Hand-over note after the visit to the airport authority.

The authority is renewing its baggage lifts and inclined conveyors, and will tender for a right-angle servo gearmotor: motor and gearbox as one unit, with the output shaft square to the motor. With our other customers we expect 1,500 a year.

**Duty**
- 300 N m continuous at 209 rpm, with 700 N m for starts.
- The 400 V inverters are installed and sized for a 6.9 kW motor. 230 V and 24 V are also in the cabinets.
- Full torque must also be available for long spells at creeping speed.
- The chain pulls 7 kN sideways at the end of the output shaft. The output bearings must last 15,000 h under that.
- When the supply fails, the drive must hold a 300 N m load. When it returns, the position must be known without a reference run.

**Fit**
- The machine's shaft is 45 mm with a 14 mm key, and enters the drive.
- The machine's face has a 100 mm spigot, 3 mm high, round an 80 mm opening, and six M10 screws on a 120 mm circle. Older frames use feet on M12 bolts.
- The output stands upright on the lifts and level on the conveyors.
- The space is 900 mm long, 285 mm wide and 225 mm high. The fitters' hoist takes 75 kg.
- The laid cables end in M23 plugs, one for power and one for feedback.

**Surroundings**
- Dusty halls, up to 40 °C, IP54.

**Tender terms**
- Bearings and shaft seals must be standard catalogue sizes that the authority can buy from anyone.
- Price decides most of the award. We need to offer at about €3,400, which means a factory cost near €2,200.

**Our side**
We are a machine shop with casting suppliers. We can hob gears, but we cannot grind tooth flanks, and we do not wind motors.

**Design reasoning**

**What 6.9 kW leaves for losses**

300 N m at 209 rpm is 300 × 21.9 = 6.6 kW at the output. The inverters allow 6.9 kW, so the gearbox must be about 95 % efficient. A worm gear would be the cheapest way round the corner. At about 80 % it would need 8.2 kW, so it is out. Bevel and helical gears remain.

I take a four-pole motor of 19 N m at 3,480 rpm and a ratio of 16.67: 19 × 16.67 × 0.95 = 300 N m. The 700 N m peak needs 44 N m from the motor, and the inverter is limited to that.

A permanent-magnet rotor would make the motor shorter, but the length allows a cage induction motor and the price asks for one. We do not wind, so stator and rotor are bought as a frameless set.

**Three stages, and a motor that clears the feet**

Two stages could give the ratio, but the motor would then lie in line with the cross shaft, 84 mm to one side of the output axis. Its 83 mm half-width would reach 167 mm, which is 17 mm past the foot plane at 150 mm. A first helical stage moves the motor axis back by 56 mm, and the motor then reaches only 111 mm.

| Stage | Teeth | Module | Angle |
|---|---|---|---|
| Helical | 24 : 41 | 1.5 | 30° |
| Spiral bevel | 13 : 29 | 3 | 25° |
| Helical | 16 : 70 | 2 | 10° |

At 700 N m the last mesh carries 700 / 0.0711 = 9.8 kN over 34 mm of face. The bevel pinion sees 44 × 41/24 = 75 N m, or 4.6 kN at its mean radius of 16.4 mm.

The first pinion sits directly on the motor shaft. A coupling with its lantern takes about 100 mm, and 815 mm would become 915 mm, over the limit.

**Gears without a flank grinder**

All gears are 16MnCr5, case-hardened. The helical ones are hobbed. The bevel teeth are milled one by one, with rounded roots and slight crowning so that contact stays in the middle of the flank. Seats are ground after hardening and flanks are only tumbled. Sending flanks out for grinding would make the gears quieter, but the price does not carry it.

**The hollow shaft and the chain pull**

The output is a C45 tube, 160 mm long with a 45 mm bore. The wheel's key sits opposite the machine's keyway and has 4 mm of wall under it. On the same side only 0.7 mm would remain.

The 7 kN acts 80 mm from the middle. Ball bearings of 65 × 100 mm, centred 42.5 mm out, would carry 7 × 122.5 / 85 = 10.1 kN. With a rating near 31 kN that gives about 2,300 h. I use taper roller bearings 32013 X of the same bore and outside. Their load lines meet the shaft about 31 mm out, so the nearer one carries 7 × 111 / 62 = 12.5 kN. With the gear forces added, I estimate over 20,000 h.

The bending moment there is 7 kN × 49 mm = 343 N m, about 19 MPa in the tube. Tripled for undercut and keyway it is 57 MPa, and C45 bears over 200 MPa in rotating bending. Bearing life sets the size, not shaft strength.

**One iron box, loaded through a hatch**

A split box would put a joint through the bearing bores. I keep it in one piece, with a 208 × 56 mm hatch at the end away from the motor. The 145 mm output wheel and the 88 mm bevel wheel enter there, and their shafts are pressed through them.

The box is grey iron, sand cast round one core. Aluminium would save weight, but at 60 K of warming its 100 mm bores would grow 0.066 mm more than the steel bearings. Iron is also cheaper, but with it the whole drive may take up nearly all of the 75 kg.

Both broad faces carry the machine's 120 mm screw circle. Three sides have feet, with pockets behind them for the nuts.

A 40 mm iron adapter joins the motor to the box. The box's opening behind it is 158 × 104 mm, wide enough to fit the first wheel and its locknut. Two 8 mm dowels locate the adapter: one hole is 8 mm and sets the gear centres, the other is 8.2 mm and absorbs the spacing error.

**Cooling at creeping speed**

A fan on the motor shaft gives a tenth of its air at a tenth of the speed. A separate 230 V blower keeps its flow. It pushes air along 24 grooves and four hollow corners of an extruded 163 mm square housing. I estimate 95 m³/h warming by 30 K, which carries off about 0.9 kW.

The stator core is 0.2 mm larger than its aluminium bore. The bore gains 135 × 11 × 10⁻⁶ = 0.0015 mm per kelvin on the core, so the grip is gone after about 130 K, and sooner with a loose pair. A 5 mm spring pin then holds the core. It sees 44 / 0.0675 = 650 N. It is rated 17.5 kN in double shear, and half of that counts here, where it is cut at one place.

Shields, hood and fan barrel are gravity die cast in A356. At 1,500 a year, tools for pressure die casting would not pay.

**Holding and knowing the position**

A brake on the output would have to hold 300 N m itself. On the motor shaft a 22 N m permanent-magnet brake holds 22 × 16.67 = 367 N m, before friction helps. It closes when its 24 V drops. Hoists are given about twice the load, though, or a lift can drop. Before release the brake must grow to 2 × 300 / 16.67 = 36 N m, be rated to stop a moving load, and be costed, as it takes room and money. The front shield's room for it, 114 mm wide, must be worked out with it. A multiturn absolute encoder sits on a cone at the rear shaft end, under a sealed cover.

**Oil for upright and level**

With the output upright, oil stands about half way up the output wheel, 2.4 l in all. The two upper bearings are above it, so they are packed with grease behind sheet-steel rings. With the output level, the box stands on the feet 150 mm from its axis, and 2 l are enough. The breather is above the oil, and the drain at the low edge, in both positions. A fluoroelastomer seal keeps oil out of the motor. Its lip runs at π × 0.030 × 58 = 5.5 m/s.

**Leads, assembly and service**

Three angled connectors stand on top: M23 for power, M23 for feedback and M17 for the blower. Inside, their leads end in keyed plugs, and the earths in ring terminals. The plugs beside the windings are PPS, rated for 155 °C.

The bevel pinion shaft goes in first, then the bevel wheel and cross shaft, then the output wheel and hollow shaft. Shims set the bevel contact and the play of the cross and output bearings; a ground spacer sets the pinion's. The motor is screwed into mesh along the helix and bolted on, and its hood follows. For service, four screws free the hood, and two threads jack off the encoder cover.

**Check against the brief**

- 300 N m at 209 rpm, 700 N m peak, 6.9 kW: not shown. The sum only just reaches 300 N m, on an estimated 95 %, so the gearbox's losses must be worked out, then measured. For the peak, the authority must confirm that the installed inverters give 31 A for seconds at starts. Tooth life is to be worked out and tested.
- Full torque at creeping speed in 40 °C halls: to be tested. The core is small for its rating, and the heat run decides. Before it, the motor's losses at 19 N m must be set against the 0.9 kW of the air.
- Output bearings, 15,000 h: met by estimate, over 20,000 h. The inner shafts' bearings still need their own life check.
- Holding 300 N m: not shown on the conveyors. The 367 N m are for a cool brake, and its maker must state at least 300 / 16.67 = 18 N m hot. Missed on the lifts, which need 600 N m.
- Position after a supply failure: met only within the turns that the multiturn encoder counts. The travel, at 16.67 motor turns per output turn, must be compared with them.
- Machine shaft and screw circle: met, with a 45 mm bore, 14 mm keyway and M10 threads on 120 mm. M12 feet: the 14 mm holes fit the bolts, but their spacing, 155 or 170 mm by 120 mm, must be checked with the authority. The 100 mm bore is free for 4 mm above the seal, which takes the 3 mm spigot but guides it only briefly. The motor stands 8 mm past this face, so the machine's frame must end within 210 mm of the output axis on that side, which is also to be asked.
- Upright and level: met, but level only with the feet named above pointing down.
- Space: met with the output upright, 815 × 255 × 205 mm over guard screws, feet, breather and lifting eye. Missed with it level: the 255 mm then stand upright, 30 mm too high. Before release for the conveyors, the authority must grant that height or the drive must become lower.
- 75 kg: not shown. The estimate is 67 kg within a range of 62 to 72 kg, and 2 kg of oil, so up to 74 kg before the sling. The first unit must be weighed, and lightened if it is over.
- M23 plugs: met in size; pins and encoder signal must still be matched to the laid cables and inverters. The blower needs a further 230 V cable with an M17 plug, to be agreed with the authority.
- IP54: to be tested.
- Standard bearings and seals: met, with 32013 X, 30204, 30205, 6207 and 6206, and seals 65 × 100 × 10 and 30 × 47 × 7 mm.
- Cost: not costed. Before we offer, bought parts, castings and our hours must be added up against €2,200. The induction motor, the bought motor set, the one-piece iron box and the tumbled gears serve it.

Trade-offs that I accept: the gears will be louder than ground ones, and the bevel teeth take many set-ups. The brake's 35 mm hub is made to order. Hung from the motor's M8 eye alone, the unit would tip. A second eye, M10, in a thread of the output ring takes about half the weight, and the unit hangs close to level from a two-leg sling. Shims under the eyes' washers turn both eyes in line with the motor, the way the sling pulls. The M10 eye comes out before a machine is screwed to that face. In the level position both eyes would be pulled sideways, so lifting it that way is missed: before release, slings must be worked out for it. The model still has the 22 N m brake and the 255 mm height when level, and has neither slings nor the shims under the eyes' washers.

design.py (build123d, millimetres) builds the pieces and their assembly, and ends with product, the parts list, where each made piece names the folder of its shop programs. Its other words: bodies: what moves as one, the first standing still; joins: how the copies of a body hold; joints: a tree, each at 0 in the pose drawn; couples: gears, screws, belts and cables; cables: drawn only; order: each copy with the way it comes from, and how far; show: about six seconds of the product at work; stands: false if it is held, hung or bolted down; mounted: what a wall, door or bench holds; yearly: how many are made in a year; spec: the ratings, loads, sizes and flows of such a product; lead: screwed in along its way; drives: what moves each axis. Part 1 of 4:

FILE: design.py
"""Right-angle servo gearmotor: a blower-cooled cage motor with brake and encoder on a three-stage helical-bevel gearbox."""

import functools
import math

from build123d import *


BASE = (Align.CENTER, Align.CENTER, Align.MIN)
HANGING = (Align.CENTER, Align.CENTER, Align.MAX)
SIDES = (1, -1)
CORNERS = [(1, 1), (-1, 1), (-1, -1), (1, -1)]

# ---------------------------------------------------------------- fits and threads
SEAT, HEAVY_SEAT = 0.012, 0.024  # a bearing seat over its nominal size: k6, and m6 under the output cones
PRESS = 0.04  # a small seat over its bore
SHRINK = 0.08  # a large seat over its bore
STATOR_SHRINK = 0.2  # the steel core over the aluminium bore, which grows away from it when hot
RUBBER_GRIP = 0.2  # a seal, cap or bush over its bore
PLAY = 0.05  # a spigot under its bore
LEAD_IN = 1
CENTRE_D = 5  # mouth of a 60 degree centre hole
RELIEF_W, RELIEF_DEPTH = 2, 0.3  # undercut at a ground shoulder
PITCH = {3: 0.5, 4: 0.7, 5: 0.8, 6: 1, 8: 1.25, 10: 1.5, 16: 1.5}
CLEARANCE = {3: 3.4, 4: 4.5, 5: 5.5, 6: 6.6, 8: 9, 10: 11}
SCREW_HEAD = {3: (5.5, 2.5), 4: (7, 3), 5: (8.5, 4), 6: (10, 5), 8: (13, 6), 10: (16, 8)}  # ISO 4762: head, key
DRILL_PAST = 3  # pitches of drilled hole under a blind thread
IRON_STOCK, ALLOY_STOCK = 2.5, 1.5  # machining stock on sand and gravity die castings
SAND_DRAFT, DIE_DRAFT = 1.2, 2
GASKET_T, GASKET_GAP = 0.5, 0.4  # free and clamped
PLATE_T = 0.5  # rating plates

# ---------------------------------------------------------------- gear train, 16.67 : 1
PRESSURE_ANGLE = 20
TOOTH_PLAY = 0.08  # off each helical tooth
FIRST_MODULE, FIRST_HELIX, INPUT_TEETH, FIRST_TEETH = 1.5, 30, 24, 41
BEVEL_MODULE, BEVEL_SPIRAL, BEVEL_PINION_TEETH, BEVEL_WHEEL_TEETH = 3, 25, 13, 29
BEVEL_FACE, BEVEL_SHIFT, BEVEL_BACKLASH = 15, 0.3, 0.24
BEVEL_ADDENDUM, BEVEL_DEDENDUM, BEVEL_ROOT_H, BEVEL_ROOT_ARC = 0.85, 1.1, 0.33, 70  # in modules; the root is fully rounded, over that angle to each side
BEVEL_CROWN, BEVEL_TIP_RELIEF = 0.015, 0.015  # off each flank at toe and heel, and at the tip, so that the contact stays in its middle
FINAL_MODULE, FINAL_HELIX, FINAL_TEETH, OUTPUT_TEETH, FINAL_SHIFT = 2, 10, 16, 70, 0.4
CROSS_ANGLE = 255  # from the output axis to the cross shaft
KEYWAY_TURN = 225  # where the output keyway stands


def pitch_d(module, teeth, helix):
    return module * teeth / math.cos(math.radians(helix))


def tip_d(module, teeth, helix, shift=0):
    return pitch_d(module, teeth, helix) + 2 * module * (1 + shift)


def twist(module, teeth, helix):
    """Degrees that a helical tooth turns in one millimetre."""
    return math.degrees(2 * math.tan(math.radians(helix)) / pitch_d(module, teeth, helix))


def polar(radius, angle):
    return radius * math.cos(math.radians(angle)), radius * math.sin(math.radians(angle))


def bolt_circle(d, count=4, start=45):
    return [polar(d / 2, start + 360 * k / count) for k in range(count)]


FINAL_CENTRES = pitch_d(FINAL_MODULE, FINAL_TEETH + OUTPUT_TEETH, FINAL_HELIX) / 2
FIRST_CENTRES = pitch_d(FIRST_MODULE, INPUT_TEETH + FIRST_TEETH, FIRST_HELIX) / 2
CROSS_X, CROSS_Y = polar(FINAL_CENTRES, CROSS_ANGLE)
MOTOR_Y = CROSS_Y + FIRST_CENTRES
CONE_DISTANCE = BEVEL_MODULE * math.hypot(BEVEL_PINION_TEETH, BEVEL_WHEEL_TEETH) / 2
RATIO = FIRST_TEETH / INPUT_TEETH * BEVEL_WHEEL_TEETH / BEVEL_PINION_TEETH * OUTPUT_TEETH / FINAL_TEETH

# ---------------------------------------------------------------- bought rings and keys
FRONT_BEARING = (35, 72, 17)  # 6207
REAR_BEARING = (30, 62, 16)  # 6206
CROSS_BEARING = (20, 47, 15.25, 14, 12)  # 30204: bore, outside, width in all, cone, cup
PINION_BEARING = (25, 52, 16.25, 15, 13)  # 30205
OUTPUT_BEARING = (65, 100, 23, 23, 17.5)  # 32013 X: over 20000 h at 209 rpm, with 300 N m and 7 kN across the shaft's end
GREASE_RING_T = 0.3  # a sheet ring under each upper bearing keeps its grease in
CIRCLIPS = {47: (1.75, 49.5, 1.85, 4.4, 6.4, 2.5), 52: (2, 55, 2.15, 4.7, 6.7, 2.5), 100: (3, 103.5, 3.15, 8.4, 9.2, 3.5)}  # DIN 472: thick, groove, slot, back, lug, hole
SHAFT_CLIP_T, SHAFT_CLIP_GROOVE, SHAFT_CLIP_SLOT = 1.5, 33, 1.6  # DIN 471, 35
SHIM_T = 1  # nominal: shims are picked in steps of 0.05 to set bearing play and bevel contact
CLIP_SLACK = {bore: slot - thick for bore, (thick, _, slot, *_) in CIRCLIPS.items()}  # lies on a groove's unloaded side
OUTPUT_SEAL, MOTOR_SEAL, BORE_CAP_W = (65, 100, 10), (30, 47, 7), 7
OUTPUT_KEY = (18, 11, 32, 7, 4.4)  # DIN 6885: width, height, length, depth in the shaft, depth in the hub
BEVEL_KEY = (8, 7, 22, 4, 3.3)  # these two are of form AB: the square end finds the keyway before the fit bites
FIRST_KEY = (6, 6, 18, 3.5, 2.8)
INPUT_KEY = (5, 5, 16, 3, 2.3)
BRAKE_KEY = (10, 8, 32, 5, 3.3)
LOCKNUT_THREAD, LOCKNUT_PITCH, LOCKNUT_D, LOCKNUT_H = 20, 1, 32, 9.6  # GUK M20 x 1; it clamps wheel, spacers and both cones solid

# ---------------------------------------------------------------- gear housing: origin on the output axis, half way up
BOX_X0, BOX_X1, BOX_Y0, BOX_Y1, BOX_HALF = -172, 93, -144, 94, 72
BOX_CORNER, BOX_EDGE, BOX_WALL = 4, 2, 7
RING_D, RING_HALF = 140, 75
RING_PCD, RING_HOLES, RING_THREAD, RING_THREAD_DEPTH = 120, 6, 10, 16  # six M10 on 120, centring bore 100 H7
RING_SCREWS = bolt_circle(RING_PCD, RING_HOLES, 0)
RING_EYE_AT, RING_EYE_L, RING_EYE_WASHER_T = RING_SCREWS[3], 17, 2  # the whole unit hangs between this eye and the motor's
FOOT_X1, FOOT_Y0, FOOT_Y1 = 100, -150, 100  # the three foot planes
FOOT_XS, FOOT_YS = (-97, 58), (-112, 58)  # foot holes, 155 and 170 apart
FOOT_W, FOOT_INNER, FOOT_HOLE, FOOT_HOLE_Z, FOOT_HOLE_DEPTH = 36, 47, 14, 60, 20
FOOT_RELIEF_W, FOOT_RELIEF_R, FOOT_RELIEF_DEPTH = 68, 11, 1  # between two pads the rail is milled away
POCKET_FLOOR, POCKET_R, POCKET_LEAN, POCKET_RAMP = 36, 4, 2, 14
POCKET_XS, POCKET_YS = ((-117, -57), (23, 82)), ((-133, -71), (22, 81))
NUT_SEAT_W, NUT_SEAT_Z, NUT_SEAT_R, NUT_SEAT_BITE = 37, 46, 5.5, 1  # flats of 26 for the foot bolts' washers, ISO 7089 M12
BOSS_FLARE = 3
PLUG_X, PLUG_YS, PLUG_THREAD, PLUG_SPOT_D = -140, (-80, -24), 16, 23  # DIN 908 M16 x 1.5
PLUG_COLLAR, PLUG_COLLAR_H, PLUG_L, PLUG_RING_D, PLUG_RING_T = 21, 3, 12, 20, 1.5
PORT_BOSS_D, BREATHER_X, BREATHER_Z = 30, -137, 34  # the breather is above the oil with the output upright, and on top when the box stands on its feet
LEVEL_X, LEVEL_Z = FOOT_XS[1], 15  # with the output upright, the oil stands half way up the output wheel
DRAIN_X, DRAIN_Y, DRAIN_SINK = 0, -128, 2  # in the lower broad side, at the lowest edge in both positions
BOX_PLATE_X, BOX_PLATE_W, BOX_PLATE_H = -126, 52, 60
CHANNEL_HALF, ROOM_R, ROOM_EDGE = 30, 6, 4  # the oil room between the pocket floors
END_WALL, BOSS_R, CROSS_BOSS_R, POCKET_WALL = 22, 68, 31, 5
MOUTH_Y0, MOUTH_Y1, MOUTH_HALF, MOUTH_R = -124, 34, 52, 14  # opening toward the motor
HATCH = (-129, 79, -28, 28, 10)  # assembly opening
HUB_ROOM, HUB_ROOM_HALF, RIM_ROOM = (-50, 18, -124, -58), 42, (50, 44, 4)  # they let the bevel wheel sink out of mesh
BRIDGE_X0, BRIDGE_X1, BRIDGE_R = -140, -73, 34  # carries the bevel pinion shaft
OIL_WAY_X, OIL_WAY_D = -106, 20  # cored across the bridge: it feeds the small ends of both bearings' rollers
COVER_X, COVER_T, COVER_HALF, COVER_R, COVER_RIB_X = 91, 4, 45, 6, 72
COVER_OUTLINE = (BOX_Y0 + 1, BOX_Y1 - 1, -COVER_HALF, COVER_HALF, COVER_R)
COVER_SCREW, COVER_SCREW_L, COVER_THREAD_DEPTH = 6, 14, 11.5
COVER_SCREWS = [(y, side * 37) for y in (-136, -60, 10, 86) for side in SIDES]
PLUG_SEAT_Z = BOX_HALF - PLUG_COLLAR_H - PLUG_RING_T
RELIEF_Y0, RELIEF_Y1 = BOX_Y0 + FOOT_RELIEF_DEPTH, BOX_Y1 - FOOT_RELIEF_DEPTH
PORTS = [Plane((BREATHER_X, RELIEF_Y1, BREATHER_Z), z_dir=(0, 1, 0)).location, Plane((LEVEL_X, RELIEF_Y0, LEVEL_Z), z_dir=(0, -1, 0)).location,
         Plane((DRAIN_X, DRAIN_Y, DRAIN_SINK - BOX_HALF), z_dir=(0, 0, -1)).location]
FOOT_RELIEFS = [(x - FOOT_RELIEF_W / 2, x + FOOT_RELIEF_W / 2) for x in FOOT_XS]
FRONT_RELIEFS = [(BOX_PLATE_X - BOX_PLATE_W / 2 - 4, FOOT_RELIEFS[0][1]), FOOT_RELIEFS[1]]
NUT_SEATS = [(x, y + way * (NUT_SEAT_BITE - NUT_SEAT_R), 0) for x in FOOT_XS for y, way in ((POCKET_YS[0][0], -1), (POCKET_YS[1][1], 1))]
NUT_SEATS += [(POCKET_XS[1][1] + NUT_SEAT_BITE - NUT_SEAT_R, y, 90) for y in FOOT_YS]

# ---------------------------------------------------------------- output shaft: z from the housing's middle
HOLLOW_L, HOLLOW_BORE, HOLLOW_KEY_W, HOLLOW_KEY_DEPTH = 160, 45, 14, 3.8  # 45 H7
HOLLOW_WHEEL_D, HOLLOW_COLLAR_D = 68, 74
HOLLOW_RELIEF_D, HOLLOW_LAND, HOLLOW_RAMP = 46, 40, 2  # the bore is relieved where the wheel squeezes it
HOLLOW_CLIP_IN, HOLLOW_CLIP_GROOVE, HOLLOW_CLIP_SLOT = 10, 47.5, 1.85  # DIN 472 45 at either end: the ring holds the machine's shaft and backs a jacking screw
OUTPUT_WHEEL_Z, OUTPUT_WHEEL_W, OUTPUT_BEARING_Z = -8, 34, 31
HOLLOW_PILOT_L = 6.5  # the wheel slips on this far, and takes the key, before its fit begins
WEB_R, WEB_W, WEB_DEPTH, WEB_FILLET = 53, 16, 12, 2  # the output wheel is recessed on both faces
OUTPUT_SEAL_Z = RING_HALF - 4
OUTPUT_CLIP_Z = OUTPUT_BEARING_Z + OUTPUT_BEARING[2] + SHIM_T
OUTPUT_KEY_Z = OUTPUT_WHEEL_Z + OUTPUT_KEY[2] / 2 + 0.2
HOLLOW_SHOULDER_Z = OUTPUT_BEARING_Z - GREASE_RING_T

# ---------------------------------------------------------------- cross shaft: z from the housing's middle
FINAL_Z, FINAL_W, CROSS_NECK_D, CROSS_WHEEL_D, CROSS_BEARING_Z, CROSS_HALF = -9, 36, 28, 25, 40, 54
BEVEL_HUB_FROM, BEVEL_HUB_TO, BEVEL_HUB_D, BEVEL_BACK, BEVEL_BACK_D, BEVEL_DISH = 11, 35, 46, 28, 79, 17.5
CROSS_PILOT_L, CROSS_SHOULDER_Z = 4.5, CROSS_BEARING_Z - GREASE_RING_T
CROSS_CLIP_Z = CROSS_BEARING_Z + CROSS_BEARING[2] + SHIM_T
BEVEL_KEY_Z = -(BEVEL_HUB_FROM + BEVEL_HUB_TO) / 2 - 0.5

# ---------------------------------------------------------------- bevel pinion shaft: z from the cones' apex toward the motor
PINION_BACK, PINION_BACK_D, PINION_REAR_CUP, PINION_WHEEL_D, PINION_END = 48, 33, 102, 22, 156
FIRST_WHEEL_Z, FIRST_WHEEL_W = 124, 20
PINION_FRONT_CUP = PINION_BACK + PINION_BEARING[2]
PINION_REAR_CONE = PINION_REAR_CUP + PINION_BEARING[2]
CONE_SPACER_Z, CONE_SPACER_D = PINION_BACK + PINION_BEARING[3], 31
CONE_SPACER_L = PINION_REAR_CONE - PINION_BEARING[3] - CONE_SPACER_Z  # nominal: it is ground to the measured stack, for no end play
LOCKNUT_Z = FIRST_WHEEL_Z + FIRST_WHEEL_W
PINION_GROOVES = (PINION_FRONT_CUP + SHIM_T - CLIP_SLACK[52], PINION_REAR_CUP - CIRCLIPS[52][0])
FIRST_KEY_Z = FIRST_WHEEL_Z + FIRST_KEY[2] / 2 + 0.2

# ---------------------------------------------------------------- motor adapter: origin on the motor axis, z toward the motor, x toward the viewer
ADAPTER_T, ADAPTER_W, ADAPTER_H, ADAPTER_R = 40, 182, 148, 6
EAR_T, EAR_GRIP, EAR_X = 12, 7.5, MOTOR_Y - BOX_Y0
ADAPTER_ROOM, ADAPTER_ROOM_DEPTH, ADAPTER_ROOM_R = (-50, 84, -48, 48), 29, 14
SPIGOT_D, SPIGOT_L = 120, 10
ADAPTER_SCREW, EAR_SCREW_L, SUNK_SCREW_L, ADAPTER_THREAD_DEPTH, ADAPTER_GRIP, ADAPTER_CBORE_D = 8, 20, 40, 15, 27, 15
EAR_SCREWS = [(105, side * 45) for side in SIDES]
SUNK_SCREWS = [(x * 38, y * 63) for x, y in CORNERS] + [(-78, side * 30) for side in SIDES]
ADAPTER_SCREWS = EAR_SCREWS + SUNK_SCREWS
DOWEL_D, DOWEL_L, DOWEL_IN, DOWEL_HOLE_DEPTH, DOWELS = 8, 20, 11, 14, [(105, 0), (-78, 0)]
DOWEL_HOLES = (DOWEL_D, DOWEL_D + 0.2)  # in the adapter: the first dowel sets the gears' centre distance, the second has room for the error in their spacing
PRY_X, PRY_W, PRY_L, PRY_DEPTH = 72, 8, 6, 5  # lever slots at the joint
REBATE_W = 6  # along the joint the adapter steps down to the housing's height
FLANGE_SCREW, FLANGE_SCREW_L, FLANGE_THREAD_DEPTH = 10, 25, 19
FLANGE_SCREWS = [(x * 74, y * 62) for x, y in CORNERS]
ADAPTER_GASKET = (1 - ADAPTER_W / 2, EAR_X - 1, 1 - BOX_HALF, BOX_HALF - 1, COVER_R)
ADAPTER_GASKET_OPENING = (MOTOR_Y - MOUTH_Y1, MOTOR_Y - MOUTH_Y0, -MOUTH_HALF, MOUTH_HALF, MOUTH_R)
ADAPTER_X = BOX_X0 - GASKET_GAP
FLANGE_X = ADAPTER_X - ADAPTER_T

# ---------------------------------------------------------------- motor: z from its flange toward the blower, y up
FRAME, BODY, HOOD_W = 165, 163, 166
AXIS_H = HOOD_W / 2
FLANGE_T, FLANGE_FLAT, FLANGE_EAR_R, FLANGE_SPOT_D, SHIELD_T = 9, 114, 11, 17, 19
COVE_FROM, COVE_R = 51, 20  # hollow corners carry the blower's air, and let a key reach the flange screws
GROOVE_W, GROOVES, RIB_R = 5, ((27, 11), (35, 14), (43, 15)), 0.8  # cooling grooves: place, depth
BODY_L, BODY_CORE_D, BODY_SPIGOT_L = 305, 133, 5
BODY_END = SHIELD_T + BODY_L
TIE_R, TIE_SCREW, TIE_SCREW_L, TIE_THREAD_DEPTH, TIE_CBORE_D, TIE_CBORE_DEPTH = 74, 6, 25, 17, 11, 7
TIES = bolt_circle(2 * TIE_R)
POWER_Z, FEEDBACK_Z, EYE_Z, EYE_TURN, EYE_THREAD, EYE_WASHER_T = 74, 300, 188, 0, 8, 1.6
POWER_HOLE, FEEDBACK_HOLE, BLOWER_HOLE = 23, 18, 16
SOCKET_SCREW, SOCKET_SCREW_L, SOCKET_THREAD_DEPTH, SOCKET_FLANGE_T = 3, 8, 6.5, 3
SOCKET_SCREWS = bolt_circle(32)  # M23 receptacle flange: four holes on a 22.6 square
SOCKET_AXIS_H, SOCKET_BARREL_D, SOCKET_REACH, BLOWER_REACH, SOCKET_SLEEVE_L = 22, 19, 27, 23, 12
SOCKET_FLANGE, SOCKET_ROUND, SOCKET_BODY_D, SOCKET_NECK_D, SOCKET_NECK_L = 28, 38, 24, 16.5, 15
MOTOR_PLATE_Z, MOTOR_PLATE_L, MOTOR_PLATE_W = 241, 70, 33

# keyed plugs inside: width, thickness, length, place of the key; half of the length is in the socket
STATOR_PLUG, BRAKE_PLUG, BLOWER_PLUG, SENSOR_PLUG, ENCODER_PLUG = (17, 7, 14, 3), (17, 7, 14, -3), (12, 5, 12, 2), (6, 4, 10, 0.5), (10, 6, 12, -2.5)
PLUG_KEY, PLUG_WALL = 1, 1.2
HEADER_Y, HEADER_APART = 56, 9.5  # the sockets of stator and brake lie side by side under the power connector's hole

# stator and rotor
STATOR_D, STATOR_BORE, CORE_Z, CORE_L, AIR_GAP = 135, 76, 112, 150, 0.35
STATOR_PIN_D, STATOR_PIN_L, STATOR_PIN_WALL, STATOR_PIN_SLOT = 5, 20, 1, 0.6  # ISO 8752: it holds the core in a hot housing
STATOR_PIN_Z, STATOR_PIN_SINK, STATOR_PIN_HOLE_DEPTH = MOTOR_PLATE_Z, 0.5, 21  # the rating plate covers it
STATOR_SLOTS, SLOT_MOUTH, SLOT_R0, SLOT_R1, SLOT_W0, SLOT_W1 = 36, 2, 39.5, 55, 3.6, 6.2
END_WINDING_R0, END_WINDING_R1, END_WINDING_GAP, END_WINDING_L = 39, 62, 4, 24
ROTOR_BORE, ROTOR_BARS, BAR_R, BAR_L, BAR_W, SKEW = 38, 28, 31.5, 11, 3.8, 10
END_RING_D, END_RING_BORE, END_RING_L = 74.5, 50, 12
SENSOR_D, SENSOR_L, SENSOR_R, SENSOR_ANGLE = 4, 14, 50, 40
WINDING_REAR = CORE_Z + CORE_L + END_WINDING_GAP + END_WINDING_L

# front shield and brake
NOSE_Z, NOSE_D, NOSE_BORE, NOSE_LIP, HUB_D = -31, 62, 38, 3, 90
SEAL_Z = NOSE_Z + LEAD_IN + MOTOR_SEAL[2]  # the seal goes in from outside, down to the lip
FRONT_BEARING_Z, BEARING_ROOM_D, BEARING_ROOM_L, BRAKE_ROOM_D = -11, 64, 4, 114
BRAKE_Z = FRONT_BEARING_Z + FRONT_BEARING[2]
BRAKE_FLOOR_Z = BRAKE_Z - 0.2  # the bearing stands proud, so that the brake body clamps its outer ring
SPIGOT_RING = (115, 3, 2.3, 4)  # O-ring: bore, cord, groove depth, groove width
BRAKE_D, BRAKE_L, BRAKE_FLANGE_D, BRAKE_FLANGE_T, BRAKE_GAP, BRAKE_HUB_D, BRAKE_HUB_L = 92, 30, 112, 5, 0.3, 48, 41
BRAKE_COVER_L, BRAKE_COVER_T, BRAKE_COVER_BORE, BRAKE_ARM_W, BRAKE_ARM_H = 45, 1.5, 46, 14, 8
BRAKE_SCREWS, BRAKE_SCREW, BRAKE_SCREW_L, BRAKE_THREAD_DEPTH = bolt_circle(102), 5, 12, 9
EARTH_AT, EARTH_SCREW, EARTH_SCREW_L, EARTH_THREAD_DEPTH, EARTH_TAG_T, EARTH_WASHER = polar(62, 150), 4, 6, 7, 0.8, (4.3, 9, 0.5)

# motor shaft
INPUT_Z, INPUT_W, TAPER_D, TAPER = -67, 22, 20, 0.1  # taper 1 : 10
TAPER_FROM, TAPER_TO, TRACK_FROM, TRACK_TO = INPUT_Z + 1, -44, -42, -18
END_SCREW, END_SCREW_L, END_THREAD_DEPTH, END_WASHER_D, END_WASHER_T = 8, 20, 18, 23, 4
SHAFT_COLLAR_D, SHAFT_NECK_D, SHAFT_TAIL_D, REAR_BEARING_Z = 42, 36, 25, BODY_END - REAR_BEARING[2]
CONE_D, CONE_L, ENCODER_SCREW, ENCODER_SCREW_L, ENCODER_THREAD_DEPTH = 9.25, 10, 5, 50, 23  # encoder cone 9.25, 1 : 10
INPUT_KEY_Z, BRAKE_KEY_Z = INPUT_Z + INPUT_W / 2 + 1, BRAKE_Z + BRAKE_HUB_L / 2 - 1
SHAFT_CLIP_Z = FRONT_BEARING_Z - SHIM_T - SHAFT_CLIP_T
INPUT_KEY_D = TAPER_D + TAPER * INPUT_W / 2

# rear shield, encoder and its cover: z from the rear end of the ribbed body
REAR_T, REAR_D, REAR_EAR_R, REAR_RIM_D, REAR_RIM_H, REAR_BOSS_D, REAR_BOSS_Z = 10, 146, 7, 136, 6, 76, -17
REAR_PAD_W, REAR_PAD_L, REAR_RING_BORE, REAR_BORE, REAR_WAY_R, REAR_WAY_D = 30, 16, 122, 27, 47, 13  # the cable's way lets the encoder plug through
WAVE_D, WAVE_BORE, WAVE_T, WAVE_H, WAVE_BITE = 61.6, 52.3, 0.7, 2.8, 0.15  # WAVE_H is its room; it stands 4.2 high when free
SHAFT_END = BODY_END + REAR_T
ENCODER_D, ENCODER_L, ENCODER_STAND, ENCODER_SHAFT_D, ENCODER_HEAD_Z = 58, 40, 4, 14, 30
TORQUE_PLATE_T, TORQUE_SCREW_R, TORQUE_SCREW, TORQUE_SCREW_L, TORQUE_THREAD_DEPTH = 0.3, 34, 3, 6, 6.5
TORQUE_RING_Z, TORQUE_RING_W, TORQUE_FOOT_W, TORQUE_LEG_R = 2, 7, 10, 30  # the spring ring stands clear of shield and encoder: the shaft's end floats 1.5 each way
ENCODER_SOCKET_R, ENCODER_SOCKET_Z, FEEDBACK_CABLE_D = 43, 24, 5
CAP_SPIGOT_D, CAP_SPIGOT_L, CAP_BORE, CAP_DEPTH, CAP_WALL, CAP_FLANGE_D, CAP_FLANGE_T, CAP_R = 108.5, 5.5, 101, 46, 4, 134, 5, 6
CAP_RING = (105, 2, 1.5, 2.7)
CAP_PCD, CAP_SCREW, CAP_SCREW_L, CAP_THREAD_DEPTH = 123, 4, 12, 9
CAP_SCREWS, TORQUE_SCREWS = bolt_circle(CAP_PCD), bolt_circle(2 * TORQUE_SCREW_R, 2, 0)
CAP_JACKS = bolt_circle(CAP_PCD, 2, 0)  # threads in which two of the cover's screws push it off its O-ring
CAP_Z = BODY_END + REAR_T + REAR_RIM_H

# hood: z from the rear end of the ribbed body
HOOD_L, HOOD_FLAT, HOOD_WALL, HOOD_END_WALL, HOOD_DRAFT = 116, 108, 5, 8, 1.5
HOOD_BACK_D, HOOD_BACK_ANGLE = 176, 30  # the rear corners slope down to the fan barrel
WAIST_FROM, WAIST_TO, WAIST_AT, WAIST_R = 23, 74, 85, 35
HOOD_PILOT_D, HOOD_PILOT_L, HOOD_MOUTH_D = 158, 17, 145
OUTLET_LIP, OUTLET_L, OUTLET_FROM, OUTLET_R = 2, 14, 24, 5  # over grooves and coves the wall is thinned to a lip, and the air has 2900 mm2
OUTLET_RIB_W = 8  # left standing in each cove, to keep a finger out
HOOD_SCREW, HOOD_SCREW_L, HOOD_SCREW_Z, HOOD_SCREW_Y, HOOD_THREAD_DEPTH, HOOD_CSK_D = 5, 12, 9, 8, 10, 11.2
BLOWER_Z, BLOWER_TURN = 91, -20

# fan barrel and guard: z from the hood's rear face
BARREL_L, BARREL_D, BARREL_BORE, BARREL_LIP, BARREL_DRAFT = 55, 150, 139, 3, 1
BARREL_RIB_R, BARREL_RIB_D, BARREL_RIB_TURN, BARREL_SCREW, BARREL_SCREW_L = 81, 12, 38, 5, 65
BARREL_RIBS = bolt_circle(2 * BARREL_RIB_R, 4, BARREL_RIB_TURN)
SPIDER_D, SPIDER_T, STRUT_W, STRUT_T, FAN_WAY, FAN_WAY_D = 78, 6, 9, 5, (0, 22), 18
FAN_SCREWS, FAN_SCREW, FAN_SCREW_L = bolt_circle(58), 4, 12
FAN_D, FAN_HUB_D, FAN_ROTOR_D, FAN_STATOR_D, FAN_SHAFT_D, FAN_FLANGE_T, FAN_L, FAN_BLADES = 135, 72, 68, 56, 8, 10, 50, 7
CAPACITOR, CAPACITOR_SCREW_X, CAPACITOR_EAR_T, CAPACITOR_SCREW_L = (37, 23, 13), 24.5, 2.5, 8
BARREL_THREADS = [(CAPACITOR_SCREW_X, 0), (-CAPACITOR_SCREW_X, 0)]  # for the capacitor and the blower's earth
GUARD_T, GUARD_D, GUARD_EAR_R, GUARD_SLOT_W, GUARD_SPOKE_W, GUARD_SPOKES = 3, 148, 6.5, 6, 6, 8
GUARD_SLOT_RS = (30, 39, 48, 57, 66)
BARREL_Z = BODY_END + HOOD_L
FAN_Z = BARREL_Z + SPIDER_T - BARREL_LIP


# ================================================================ sketches and cutters that several pieces use
def shaft_line(*steps):
    """Points (diameter, z) through steps (diameter, from, to, chamfer at from, chamfer at to); a bore's chamfers are negative."""
    points = []
    for d, z0, z1, c0, c1 in steps:
        points += [(d - 2 * c0, z0), (d, z0 + abs(c0))] if c0 else [(d, z0)]
        points += [(d, z1 - abs(c1)), (d - 2 * c1, z1)] if c1 else [(d, z1)]
    return points


def ring_lines(outside, bore, z0, z1, edge=0.5, lead_in=0.5):
    return shaft_line((outside, z0, z1, edge, edge)), shaft_line((bore, z0, z1, -lead_in, -lead_in))


def undercut(d, shoulder, way):
    """The groove (diameter, from, to) where a ground seat runs out at a shoulder."""
    return (d - 2 * RELIEF_DEPTH, *sorted((shoulder, shoulder + way * RELIEF_W)))


def centre_hole(z, way):
    return [(CENTRE_D, z), (0, z + way * lean(CENTRE_D / 2, 60))][::way]


def half_section(outside, inside=None, grooves=()):
    """What a round piece is revolved from: its outside and inside as (diameter, z), less outside grooves (diameter, from, to)."""
    inside = inside or [(0, outside[0][1]), (0, outside[-1][1])]
    with BuildSketch(Plane.XZ, mode=Mode.PRIVATE) as section:
        with BuildLine():
            Polyline(*[(d / 2, z) for d, z in outside + inside[::-1]], close=True)
        make_face()
        for d, z0, z1 in grooves:
            with Locations((d / 2, z0)):
                Rectangle(d, z1 - z0, align=(Align.MIN, Align.MIN), mode=Mode.SUBTRACT)
    return section.sketch


def panel(x0, x1, y0, y1, radius, plane=Plane.XY):
    with BuildSketch(plane, mode=Mode.PRIVATE) as sketch:
        with Locations(((x0 + x1) / 2, (y0 + y1) / 2)):
            RectangleRounded(x1 - x0, y1 - y0, radius)
    return sketch.sketch


def lean(height, angle):
    return height * math.tan(math.radians(angle))


def tap_drill(size, pitch=None):
    return round(size - (pitch or PITCH[size]) + 0.01, 1)


def drilled_depth(size, depth):
    return depth + DRILL_PAST * PITCH[size]


@functools.cache
def tapped_hole(size, depth):
    """A blind thread from z = 0 down, with its drilled run-out."""
    core, bottom = tap_drill(size), -drilled_depth(size, depth)
    with BuildPart(mode=Mode.PRIVATE) as hole:
        revolve(half_section([(0.01, bottom - lean(core / 2, 20)), (core, bottom), (core, -depth), (size, -depth), (size, 0)]), Axis.Z)
    return hole.part


def keyseat(key, shaft_d, z, side=1):
    """The floor of a key's seat in a shaft along z."""
    with BuildSketch(Plane((side * (shaft_d / 2 - key[3]), 0, z), x_dir=(0, 0, 1), z_dir=(side, 0, 0)), mode=Mode.PRIVATE) as seat:
        SlotOverall(key[2], key[0])
    return seat.sketch


def long_seat(key, shaft_d, z):
    """(seat, shaft diameter, z) for a key of form AB: the cutter runs on past the square end."""
    return (*key[:2], key[2] + key[0] / 2, *key[3:]), shaft_d, z - key[0] / 4


def keyway(width, reach, z):
    """A hub's keyway, toward +x."""
    with BuildSketch(Plane.XY.offset(z), mode=Mode.PRIVATE) as way:
        Rectangle(reach, width, align=(Align.MIN, Align.CENTER))
    return way.sketch


def helical_teeth(module, teeth, helix, shift, z, width):
    """An involute gear body from z up; there a tooth stands on +x."""
    radius = pitch_d(module, teeth, helix) / 2
    pressure = math.atan(math.tan(math.radians(PRESSURE_ANGLE)) / math.cos(math.radians(helix)))
    base, root, tip = radius * math.cos(pressure), radius - module * (1.25 - shift), radius + module * (1 + shift)
    at_base = (math.pi / 2 + 2 * shift * math.tan(math.radians(PRESSURE_ANGLE))) / teeth - TOOTH_PLAY / radius / 2 + math.tan(pressure) - pressure
    start = max(base, root)
    radii = [start + (tip - start) * (k / 5) ** 1.5 for k in range(6)]
    flank = [(r, math.degrees(at_base - math.tan(math.acos(base / r)) + math.acos(base / r))) for r in radii]
    step, foot = 360 / teeth, flank[0][1]
    with BuildLine(mode=Mode.PRIVATE) as tooth:
        for side in SIDES:
            Spline(*[polar(r, side * half) for r, half in flank])
            if root < base:
                Line(polar(root, side * foot), polar(base, side * foot))
        ThreePointArc(*[polar(tip, k * flank[-1][1]) for k in (-1, 0, 1)])
        ThreePointArc(*[polar(root, angle) for angle in (foot, step / 2, step - foot)])
    outline = Face(Wire([edge.moved(Location((0, 0, z), (0, 0, k * step))) for k in range(teeth) for edge in tooth.edges()]))
    return Solid.extrude_linear_with_rotation(outline, (0, 0, z), (0, 0, width), width * twist(module, teeth, helix))


def bevel_cones(teeth):
    """Root, pitch and tip cone of one member of the bevel pair, in radians."""
    pitch = math.asin(BEVEL_MODULE * teeth / 2 / CONE_DISTANCE)
    shift = BEVEL_SHIFT if teeth == BEVEL_PINION_TEETH else -BEVEL_SHIFT
    return pitch - math.atan((BEVEL_DEDENDUM - shift) * BEVEL_MODULE / CONE_DISTANCE), pitch, pitch + math.atan((BEVEL_ADDENDUM + shift) * BEVEL_MODULE / CONE_DISTANCE)


def bevel_half_gap(teeth, distance, cone):
    """Half the angle of a tooth gap at that distance from the apex, on that cone: a spherical involute, crowned and relieved."""
    (_, pitch, tip), hand = bevel_cones(teeth), 1 if teeth == BEVEL_WHEEL_TEETH else -1
    pressure = math.atan(math.tan(math.radians(PRESSURE_ANGLE)) / math.cos(math.radians(BEVEL_SPIRAL)))
    base = math.asin(math.sin(pitch) * math.cos(pressure))
    unrolled = [math.acos(math.cos(c) / math.cos(base)) / math.sin(base) - math.acos(math.tan(base) / math.tan(c)) for c in (max(cone, base), pitch)]
    ease = BEVEL_CROWN * (2 * (CONE_DISTANCE - distance) / BEVEL_FACE - 1) ** 2 + BEVEL_TIP_RELIEF * max(0, (cone - pitch) / (tip - pitch)) ** 2
    at_pitch = (math.pi / 2 + 2 * hand * BEVEL_SHIFT * math.tan(pressure) + BEVEL_BACKLASH / 2 / BEVEL_MODULE) / teeth
    return at_pitch + unrolled[0] - unrolled[1] + ease / (distance * math.sin(cone))


def bevel_flank(teeth, height, side, distance=None, z=None):
    """A point of a spiral tooth gap, so far from the apex or at that z. Its height runs from -1, the middle of the round root, over 0, the flank's foot, to 1, the tip."""
    (root, pitch, tip), hand = bevel_cones(teeth), 1 if teeth == BEVEL_WHEEL_TEETH else -1
    foot, arc = root + BEVEL_ROOT_H * BEVEL_MODULE / CONE_DISTANCE, math.radians(BEVEL_ROOT_ARC)
    turn = arc * min(1 + height, 1)
    cone = root + (foot - root) * (1 - math.cos(turn)) / (1 - math.cos(arc)) + (tip - foot) * max(height, 0)
    distance = distance or z / math.cos(cone)
    half_gap = bevel_half_gap(teeth, distance, max(cone, foot)) * math.sin(turn) / math.sin(arc)
    spiral = hand * math.tan(math.radians(BEVEL_SPIRAL)) * math.log(distance / (CONE_DISTANCE - BEVEL_FACE / 2)) / math.sin(pitch)
    return (*polar(distance * math.sin(cone), math.degrees(spiral + side * half_gap)), distance * math.cos(cone))


def bevel_gap(teeth):
    """One tooth gap, lofted through sections across the axis."""
    root, _, tip = bevel_cones(teeth)
    heights = [0.15 * k for k in range(8)]
    low, high = (CONE_DISTANCE - BEVEL_FACE - 2.5) * math.cos(tip), (CONE_DISTANCE + 2) * math.cos(root)
    sections = []
    for z in (low + (high - low) * k / 6 for k in range(7)):
        left, right = [[bevel_flank(teeth, height, side, z=z) for height in heights] for side in SIDES]
        floor = [bevel_flank(teeth, abs(k) / 5 - 1, math.copysign(1, -k), z=z) for k in range(-5, 6)]
        sections.append(Wire([Edge.make_spline(floor, parameters=list(range(len(floor)))), Edge.make_spline(right, parameters=heights),
                              Edge.make_three_point_arc(right[-1], bevel_flank(teeth, heights[-1], 0, z=z), left[-1]), Edge.make_spline(left[::-1], parameters=heights)]))
    return Solid.make_loft(sections)


def bevel_corner(teeth, distance, height):
    """(diameter, z) of a point that stands so high over the pitch cone."""
    pitch = bevel_cones(teeth)[1]
    return 2 * (distance * math.sin(pitch) + height * math.cos(pitch)), distance * math.cos(pitch) - height * math.sin(pitch)


def bevel_tip(teeth, distance):
    _, pitch, tip = bevel_cones(teeth)
    return bevel_corner(teeth, distance, distance * math.tan(tip - pitch))


# ================================================================ gear housing
def box_outline():
    """The housing with its foot rails at the parting, with machining stock."""
    grow = lean(BOX_HALF, SAND_DRAFT)
    rail, out = FOOT_W + 2 * grow, IRON_STOCK + grow
    with BuildSketch(mode=Mode.PRIVATE) as outline:
        with Locations((BOX_X0 - out, BOX_Y0 - grow)):
            Rectangle(BOX_X1 - BOX_X0 + grow + out, BOX_Y1 - BOX_Y0 + 2 * grow, align=(Align.MIN, Align.MIN))
        with Locations(*[(x, FOOT_Y0 - out) for x in FOOT_XS]):
            Rectangle(rail, FOOT_Y1 - FOOT_Y0 + 2 * out, align=(Align.CENTER, Align.MIN))
        with Locations(*[(0, y) for y in FOOT_YS]):
            Rectangle(FOOT_X1 + out, rail, align=(Align.MIN, Align.CENTER))
        fillet(outline.vertices(), BOX_CORNER)
    return outline.sketch


def box_pocket(xs, ys):
    """A corner pocket; those on the viewer's side slope over the bevel pair."""
    ramp_x = POCKET_RAMP if xs[0] < 0 else POCKET_LEAN
    ramp_y = POCKET_RAMP if ys[0] < 0 else POCKET_LEAN
    with BuildPart(mode=Mode.PRIVATE) as pocket:
        loft([panel(xs[0] + POCKET_LEAN, xs[1] - ramp_x, ys[0] + POCKET_LEAN, ys[1] - ramp_y, POCKET_R, Plane.XY.offset(POCKET_FLOOR)),
              panel(*xs, *ys, POCKET_R, Plane.XY.offset(BOX_HALF))], ruled=True)
        fillet(pocket.edges().group_by(Axis.Z)[0], POCKET_R - 1)
    return pocket.part


@functools.cache
def box_casting():
    """The outside of the housing as cast."""
    with BuildPart(mode=Mode.PRIVATE) as casting:
        extrude(box_outline(), BOX_HALF, taper=SAND_DRAFT)
        fillet(casting.edges().group_by(Axis.Z)[-1], BOX_EDGE)
        add([box_pocket(xs, ys) for xs in POCKET_XS for ys in POCKET_YS], mode=Mode.SUBTRACT)
        revolve(half_section([(RING_D + 2 * BOSS_FLARE, POCKET_FLOOR - 1), (RING_D, RING_HALF), (RING_D - 0.4, RING_HALF + IRON_STOCK)]), Axis.Z)
        mirror(about=Plane.XY)
    return casting.part


@functools.cache
def box_room():
    """The oil room with its openings and the cored bores: the sand core without its prints."""
    x0, x1, y0, y1 = BOX_X0 + END_WALL, COVER_X - BOX_WALL + 1, BOX_Y0 + BOX_WALL, BOX_Y1 - BOX_WALL
    left, middle0, middle1 = POCKET_XS[0][0] - POCKET_WALL, POCKET_XS[0][1] + POCKET_WALL, POCKET_XS[1][0] - POCKET_WALL
    near, far = POCKET_YS[0][1] + POCKET_WALL, POCKET_YS[1][0] - POCKET_WALL
    with BuildPart(mode=Mode.PRIVATE) as room:
        with BuildSketch(Plane.XY.offset(CHANNEL_HALF - 1)) as bays:  # bays between the pockets and round the bearing bosses
            for a, b, c, d in ((x0, middle0, near, far), (x0, left, near, y1), (middle0, middle1, 0, y1), (COVER_RIB_X / 2 + 4, COVER_RIB_X, near, near / 2), (middle0, middle1, y0, CROSS_Y - 0.8 * CROSS_BOSS_R)):
                with Locations((a, c)):
                    Rectangle(b - a, d - c, align=(Align.MIN, Align.MIN))
            with Locations((x0, near)):  # the wall stays thick under the oil plugs
                Rectangle(left - x0 - POCKET_WALL, PLUG_YS[1] + PLUG_SPOT_D - near, align=(Align.MIN, Align.MIN), mode=Mode.SUBTRACT)
            Circle(BOSS_R, mode=Mode.SUBTRACT)
            with Locations((CROSS_X, CROSS_Y)):
                Circle(CROSS_BOSS_R, mode=Mode.SUBTRACT)
            fillet(bays.vertices(), ROOM_EDGE)
        extrude(amount=BOX_HALF - BOX_WALL - CHANNEL_HALF + 1)
        fillet(room.edges().group_by(Axis.Z)[-1], ROOM_EDGE - 1)
        extrude(panel(x0, x1, y0, y1, ROOM_R), CHANNEL_HALF)
        extrude(panel(*HUB_ROOM, 2 * ROOM_R), HUB_ROOM_HALF)
        with Locations((CROSS_X, CROSS_Y, CHANNEL_HALF)):
            Cone(*RIM_ROOM, align=BASE)
        mirror(about=Plane.XY)
        extrude(panel(MOUTH_Y0, MOUTH_Y1, -MOUTH_HALF, MOUTH_HALF, MOUTH_R, Plane.YZ.offset(left)), BOX_X0 - BOX_WALL - left)
        extrude(panel(*HATCH, Plane.YZ.offset(COVER_RIB_X)), FOOT_X1 + BOX_WALL - COVER_RIB_X)
        extrude(panel(left, BRIDGE_X1, CROSS_Y - BRIDGE_R - 1, CROSS_Y + BRIDGE_R + 1, ROOM_R), CHANNEL_HALF, both=True, mode=Mode.SUBTRACT)
        with Locations(Plane.YZ.offset(BRIDGE_X0)), Locations((CROSS_Y, 0)):
            Cylinder(BRIDGE_R, left + ROOM_R - BRIDGE_X0, align=BASE, mode=Mode.SUBTRACT)
            Cylinder(PINION_BEARING[1] / 2 - IRON_STOCK, BRIDGE_X1 - BRIDGE_X0, align=BASE)
        with Locations((OIL_WAY_X, CROSS_Y, 0)):
            Cylinder(OIL_WAY_D / 2, 2 * (BRIDGE_R + ROOM_EDGE), rotation=(90, 0, 0))
        with Locations(*PORTS):
            Cone(PORT_BOSS_D / 2 - BOSS_FLARE, PORT_BOSS_D / 2 + BOSS_FLARE, PLUG_L, align=HANGING, mode=Mode.SUBTRACT)
        Cylinder(OUTPUT_BEARING[1] / 2 - IRON_STOCK, 2 * (RING_HALF + BOX_WALL))
        with Locations((CROSS_X, CROSS_Y)):
            Cylinder(CROSS_BEARING[1] / 2 - IRON_STOCK, 2 * (RING_HALF + BOX_WALL))
    return room.part


def box_bore(d, mouth, clip_z):
    """A bearing bore from the middle to its chamfered mouth, with a circlip groove."""
    _, groove, slot = CIRCLIPS[d][:3]
    bottom = clip_z - CLIP_SLACK[d]
    top = bottom + slot
    return half_section([(d, 0), (d, bottom), (groove, bottom), (groove, top), (d, top), (d, mouth - LEAD_IN), (d + 2 * LEAD_IN, mouth), (d + 2 * LEAD_IN, RING_HALF + BOX_WALL)])


@functools.cache
def make_gear_housing():
    beyond = 2 * BOX_WALL
    with BuildPart(mode=Mode.PRIVATE) as broad_side:  # what is machined from one broad side
        with Locations((0, 0, RING_HALF)):
            Cylinder(RING_D, beyond, align=BASE)
        revolve(box_bore(OUTPUT_BEARING[1], RING_HALF, OUTPUT_CLIP_Z), Axis.Z)
        revolve(box_bore(CROSS_BEARING[1], BOX_HALF, CROSS_CLIP_Z).moved(Pos(CROSS_X, CROSS_Y)), Axis((CROSS_X, CROSS_Y, 0), (0, 0, 1)))
        with Locations((0, 0, RING_HALF)), Locations(*RING_SCREWS):
            add(tapped_hole(RING_THREAD, RING_THREAD_DEPTH))
        with Locations(*[(PLUG_X, y, PLUG_SEAT_Z) for y in PLUG_YS]):
            Cylinder(PLUG_SPOT_D / 2, beyond, align=BASE)
            Cylinder(PLUG_THREAD / 2, PLUG_SEAT_Z - MOUTH_HALF + 1, align=HANGING)
        with BuildSketch(Plane.XY.offset(NUT_SEAT_Z)):
            for x, y, turn in NUT_SEATS:
                with Locations((x, y)):
                    SlotOverall(NUT_SEAT_W, 2 * NUT_SEAT_R, rotation=turn)
        extrude(amount=RING_HALF - NUT_SEAT_Z)
    with BuildPart(mode=Mode.PRIVATE) as foot_sides:  # what is machined from the three sides with feet, and the oil ports
        for x0, x1 in FRONT_RELIEFS:
            extrude(panel(x0, x1, -FOOT_INNER, FOOT_INNER, FOOT_RELIEF_R, Plane.XZ.offset(-RELIEF_Y0)), beyond)
        for x0, x1 in FOOT_RELIEFS:
            extrude(panel(x0, x1, -FOOT_INNER, FOOT_INNER, FOOT_RELIEF_R, Plane.XZ.offset(-RELIEF_Y1)), -beyond)
        with Locations((COVER_X, 0, 0)):  # cover face
            Box(beyond, 3 * (FOOT_Y1 - FOOT_Y0), 2 * FOOT_INNER, align=(Align.MIN, Align.CENTER, Align.CENTER))
        with Locations(Plane.YZ.offset(COVER_X)), Locations(*COVER_SCREWS):
            add(tapped_hole(COVER_SCREW, COVER_THREAD_DEPTH))
        foot_holes = [Plane((x, y, side * FOOT_HOLE_Z), z_dir=(0, y, 0)) for x in FOOT_XS for y in (FOOT_Y0, FOOT_Y1) for side in SIDES]
        foot_holes += [Plane((FOOT_X1, y, side * FOOT_HOLE_Z), z_dir=(1, 0, 0)) for y in FOOT_YS for side in SIDES]
        with Locations(*foot_holes):
            Cylinder(FOOT_HOLE / 2, FOOT_HOLE_DEPTH, align=HANGING)
        with Locations(*PORTS):
            Cylinder(PLUG_SPOT_D / 2, beyond, align=BASE)
            Cylinder(PLUG_THREAD / 2, beyond, align=HANGING)
    with BuildPart(mode=Mode.PRIVATE) as motor_side:
        with Locations(rearward(BOX_X0, MOTOR_Y, 0)):
            with Locations(*ADAPTER_SCREWS):
                add(tapped_hole(ADAPTER_SCREW, ADAPTER_THREAD_DEPTH))
            with Locations(*DOWELS):
                Cylinder(DOWEL_D / 2, DOWEL_HOLE_DEPTH, align=HANGING)
        with Locations(rearward(CROSS_X, CROSS_Y, 0)):  # the bevel pinion shaft's bore and its two circlip grooves
            with Locations((0, 0, CROSS_X - BRIDGE_X1 - 1)):
                Cylinder(PINION_BEARING[1] / 2, BRIDGE_X1 - BRIDGE_X0 + 2, align=BASE)
            with Locations((0, 0, CROSS_X - BRIDGE_X0)):
                Cone(PINION_BEARING[1] / 2, PINION_BEARING[1] / 2 + LEAD_IN, LEAD_IN, align=HANGING)
            with Locations(*[(0, 0, z) for z in PINION_GROOVES]):
                Cylinder(CIRCLIPS[52][1] / 2, CIRCLIPS[52][2], align=BASE)
    with BuildPart() as housing:
        add(box_casting())
        with Locations((BOX_X0, FOOT_Y0, 0)):  # motor face and foot planes
            Box(FOOT_X1 - BOX_X0, FOOT_Y1 - FOOT_Y0, 3 * RING_HALF, align=(Align.MIN, Align.MIN, Align.CENTER), mode=Mode.INTERSECT)
        add(box_room(), mode=Mode.SUBTRACT)
        add([broad_side.part, broad_side.part.mirror(Plane.XY), foot_sides.part, motor_side.part], mode=Mode.SUBTRACT)
    return housing.part


def make_assembly_cover():
    with BuildPart() as cover:
        extrude(panel(*COVER_OUTLINE), COVER_T)
        with Locations(*COVER_SCREWS):
            Hole(CLEARANCE[COVER_SCREW] / 2)
    return cover.part


def make_cover_gasket():
    with BuildPart() as gasket:
        extrude(panel(*COVER_OUTLINE), GASKET_T)
        extrude(panel(*HATCH), GASKET_T, mode=Mode.SUBTRACT)
        with Locations(*COVER_SCREWS):
            Hole(CLEARANCE[COVER_SCREW] / 2)
    return gasket.part


def make_adapter_gasket():
    with BuildPart() as gasket:
        extrude(panel(*ADAPTER_GASKET), GASKET_T)
        extrude(panel(*ADAPTER_GASKET_OPENING), GASKET_T, mode=Mode.SUBTRACT)
        with Locations(*ADAPTER_SCREWS, *DOWELS):
            Hole(CLEARANCE[ADAPTER_SCREW] / 2)
    return gasket.part


def adapter_casting():
    """The adapter's outside as cast: the parting is the face toward the gear housing."""
    parting = Plane.XY.offset(-IRON_STOCK)
    grow = lean(ADAPTER_T, SAND_DRAFT)
    with BuildPart(mode=Mode.PRIVATE) as casting:
        extrude(panel(0, EAR_X, -BOX_HALF, BOX_HALF, ADAPTER_R, parting), EAR_T + IRON_STOCK, taper=SAND_DRAFT)
        extrude(panel(-ADAPTER_W / 2 - grow, ADAPTER_W / 2 + grow, -ADAPTER_H / 2 - grow, ADAPTER_H / 2 + grow, ADAPTER_R, parting), ADAPTER_T + 2 * IRON_STOCK, taper=SAND_DRAFT)
        fillet(casting.edges().filter_by(Axis.Y).filter_by_position(Axis.Z, EAR_T - 1, EAR_T + 1).sort_by(Axis.X)[0], ROOM_EDGE)
    return casting.part


def adapter_room():
    """The cored room for the front shield's nose and the end of the bevel pinion shaft."""
    with BuildPart(mode=Mode.PRIVATE) as room:
        extrude(panel(*ADAPTER_ROOM, ADAPTER_ROOM_R, Plane.XY.offset(-IRON_STOCK)), ADAPTER_ROOM_DEPTH + IRON_STOCK, taper=2 * SAND_DRAFT)
        fillet(room.edges().group_by(Axis.Z)[-1], ROOM_EDGE)
    return room.part


@functools.cache
def make_motor_adapter():
    with BuildPart() as adapter:
        add(adapter_casting())
        add(adapter_room(), mode=Mode.SUBTRACT)
        Box(2 * ADAPTER_W, 2 * ADAPTER_H, ADAPTER_T, align=BASE, mode=Mode.INTERSECT)
        revolve(half_section(shaft_line((SPIGOT_D, 0, ADAPTER_T, 0, -LEAD_IN))), Axis.Z, mode=Mode.SUBTRACT)
        for places, grip in ((EAR_SCREWS, EAR_GRIP), (SUNK_SCREWS, ADAPTER_GRIP)):
            with Locations(*[(x, y, grip) for x, y in places]):
                Cylinder(ADAPTER_CBORE_D / 2, ADAPTER_T, align=BASE, mode=Mode.SUBTRACT)
                Cylinder(CLEARANCE[ADAPTER_SCREW] / 2, grip, align=HANGING, mode=Mode.SUBTRACT)
        for place, d in zip(DOWELS, DOWEL_HOLES):
            with Locations(place):
                Hole(d / 2)
        with Locations(*[(x, y, ADAPTER_T) for x, y in FLANGE_SCREWS]):
            add(tapped_hole(FLANGE_SCREW, FLANGE_THREAD_DEPTH), mode=Mode.SUBTRACT)
        with BuildSketch():
            with Locations(*[(x * PRY_X, y * ADAPTER_H / 2) for x, y in CORNERS]):
                SlotOverall(2 * PRY_L, PRY_W, rotation=90)
        extrude(amount=PRY_DEPTH, mode=Mode.SUBTRACT)
        with Locations(*[(0, side * (BOX_HALF + REBATE_W / 2)) for side in SIDES]):
            Box(2 * ADAPTER_W, REBATE_W, REBATE_W, align=BASE, mode=Mode.SUBTRACT)
    return adapter.part

# ================================================================ shafts and gears
HOLLOW_SEAT_D = OUTPUT_BEARING[0] + HEAVY_SEAT
HOLLOW_OUTSIDE = shaft_line((HOLLOW_SEAT_D, -HOLLOW_L / 2, OUTPUT_WHEEL_Z + 0.5, LEAD_IN, 0),
                            (HOLLOW_WHEEL_D + SHRINK, OUTPUT_WHEEL_Z + 0.5, OUTPUT_WHEEL_Z + OUTPUT_WHEEL_W, 0.5, 0),
                            (HOLLOW_COLLAR_D, OUTPUT_WHEEL_Z + OUTPUT_WHEEL_W, HOLLOW_SHOULDER_Z, 0.5, 0.5),
                            (HOLLOW_SEAT_D, HOLLOW_SHOULDER_Z, HOLLOW_L / 2, 0, LEAD_IN))
HOLLOW_INSIDE = shaft_line((HOLLOW_BORE, -HOLLOW_L / 2, HOLLOW_L / 2, -LEAD_IN, -LEAD_IN))
HOLLOW_RELIEF = [(HOLLOW_BORE, HOLLOW_LAND - HOLLOW_L / 2), (HOLLOW_RELIEF_D, HOLLOW_LAND + HOLLOW_RAMP - HOLLOW_L / 2)]
HOLLOW_RELIEF += [(d, -z) for d, z in HOLLOW_RELIEF[::-1]]
HOLLOW_GROOVES = [undercut(HOLLOW_WHEEL_D, OUTPUT_WHEEL_Z + OUTPUT_WHEEL_W, -1), undercut(OUTPUT_BEARING[0], HOLLOW_SHOULDER_Z, 1)]
HOLLOW_PILOT = (HOLLOW_WHEEL_D - PLAY, OUTPUT_WHEEL_Z, OUTPUT_WHEEL_Z + HOLLOW_PILOT_L)
HOLLOW_CLIPS = [(HOLLOW_CLIP_GROOVE, z, z + HOLLOW_CLIP_SLOT) for z in (HOLLOW_L / 2 - HOLLOW_CLIP_IN - HOLLOW_CLIP_SLOT, HOLLOW_CLIP_IN - HOLLOW_L / 2)]
OUTPUT_KEYSEAT = long_seat(OUTPUT_KEY, HOLLOW_WHEEL_D, OUTPUT_KEY_Z)


def make_hollow_shaft():
    with BuildPart() as shaft:
        revolve(half_section(HOLLOW_OUTSIDE, HOLLOW_INSIDE[:2] + HOLLOW_RELIEF + HOLLOW_INSIDE[2:], HOLLOW_GROOVES + [HOLLOW_PILOT]), Axis.Z)
        with Locations(*[(0, 0, z) for _, z, _ in HOLLOW_CLIPS]):
            Cylinder(HOLLOW_CLIP_GROOVE / 2, HOLLOW_CLIP_SLOT, align=BASE, mode=Mode.SUBTRACT)
        extrude(keyway(HOLLOW_KEY_W, HOLLOW_BORE / 2 + HOLLOW_KEY_DEPTH, 0), HOLLOW_L / 2, both=True, mode=Mode.SUBTRACT)
        extrude(keyseat(*OUTPUT_KEYSEAT, -1), OUTPUT_KEY[1], mode=Mode.SUBTRACT)
    return shaft.part


OUTPUT_WHEEL_LINES = ring_lines(tip_d(FINAL_MODULE, OUTPUT_TEETH, FINAL_HELIX, -FINAL_SHIFT), HOLLOW_WHEEL_D, 0, OUTPUT_WHEEL_W, 0, LEAD_IN)


def make_output_wheel():
    with BuildPart() as wheel:
        add(helical_teeth(FINAL_MODULE, OUTPUT_TEETH, -FINAL_HELIX, -FINAL_SHIFT, 0, OUTPUT_WHEEL_W))
        revolve(half_section(OUTPUT_WHEEL_LINES[1]), Axis.Z, mode=Mode.SUBTRACT)
        with BuildSketch(Plane.XZ):
            with Locations((WEB_R, 0), (WEB_R, OUTPUT_WHEEL_W)):
                RectangleRounded(WEB_W, 2 * WEB_DEPTH, WEB_FILLET)
        revolve(axis=Axis.Z, mode=Mode.SUBTRACT)
        extrude(keyway(OUTPUT_KEY[0], HOLLOW_WHEEL_D / 2 + OUTPUT_KEY[4], 0), OUTPUT_WHEEL_W, mode=Mode.SUBTRACT)
    return wheel.part


CROSS_SEAT_D = CROSS_BEARING[0] + SEAT
CROSS_OUTSIDE = shaft_line((CROSS_SEAT_D, -CROSS_HALF, 0.5 - BEVEL_HUB_TO, LEAD_IN, 0),
                           (CROSS_WHEEL_D + PRESS, 0.5 - BEVEL_HUB_TO, -BEVEL_HUB_FROM, 0.5, 0),
                           (CROSS_NECK_D, -BEVEL_HUB_FROM, CROSS_SHOULDER_Z, 0, 0.5),
                           (CROSS_SEAT_D, CROSS_SHOULDER_Z, CROSS_HALF, 0, LEAD_IN))
CROSS_GROOVES = [undercut(CROSS_WHEEL_D, -BEVEL_HUB_FROM, -1), undercut(CROSS_BEARING[0], CROSS_SHOULDER_Z, 1)]
CROSS_PILOT = (CROSS_WHEEL_D - PLAY, -BEVEL_HUB_TO, CROSS_PILOT_L - BEVEL_HUB_TO)
BEVEL_KEYSEAT = long_seat(BEVEL_KEY, CROSS_WHEEL_D, BEVEL_KEY_Z)


def make_cross_shaft():
    with BuildPart() as shaft:
        revolve(half_section(CROSS_OUTSIDE, centre_hole(-CROSS_HALF, 1) + centre_hole(CROSS_HALF, -1), CROSS_GROOVES + [CROSS_PILOT]), Axis.Z)
        add(helical_teeth(FINAL_MODULE, FINAL_TEETH, FINAL_HELIX, FINAL_SHIFT, FINAL_Z, FINAL_W))
        extrude(keyseat(*BEVEL_KEYSEAT), BEVEL_KEY[1], mode=Mode.SUBTRACT)
    return shaft.part


BEVEL_TOE, BEVEL_HEEL = bevel_tip(BEVEL_WHEEL_TEETH, CONE_DISTANCE - BEVEL_FACE), bevel_tip(BEVEL_WHEEL_TEETH, CONE_DISTANCE)
BEVEL_FRONT = [(BEVEL_TOE[0], BEVEL_DISH), BEVEL_TOE, BEVEL_HEEL]
BEVEL_REAR = [bevel_corner(BEVEL_WHEEL_TEETH, CONE_DISTANCE, -1.7 * BEVEL_MODULE), (BEVEL_BACK_D, BEVEL_BACK), (BEVEL_HUB_D + 4, BEVEL_BACK),
              (BEVEL_HUB_D, BEVEL_BACK + 2), (BEVEL_HUB_D, BEVEL_HUB_TO - 0.5), (BEVEL_HUB_D - 1, BEVEL_HUB_TO)]
BEVEL_INSIDE = shaft_line((CROSS_WHEEL_D, BEVEL_HUB_FROM, BEVEL_HUB_TO, -0.5, -0.5))
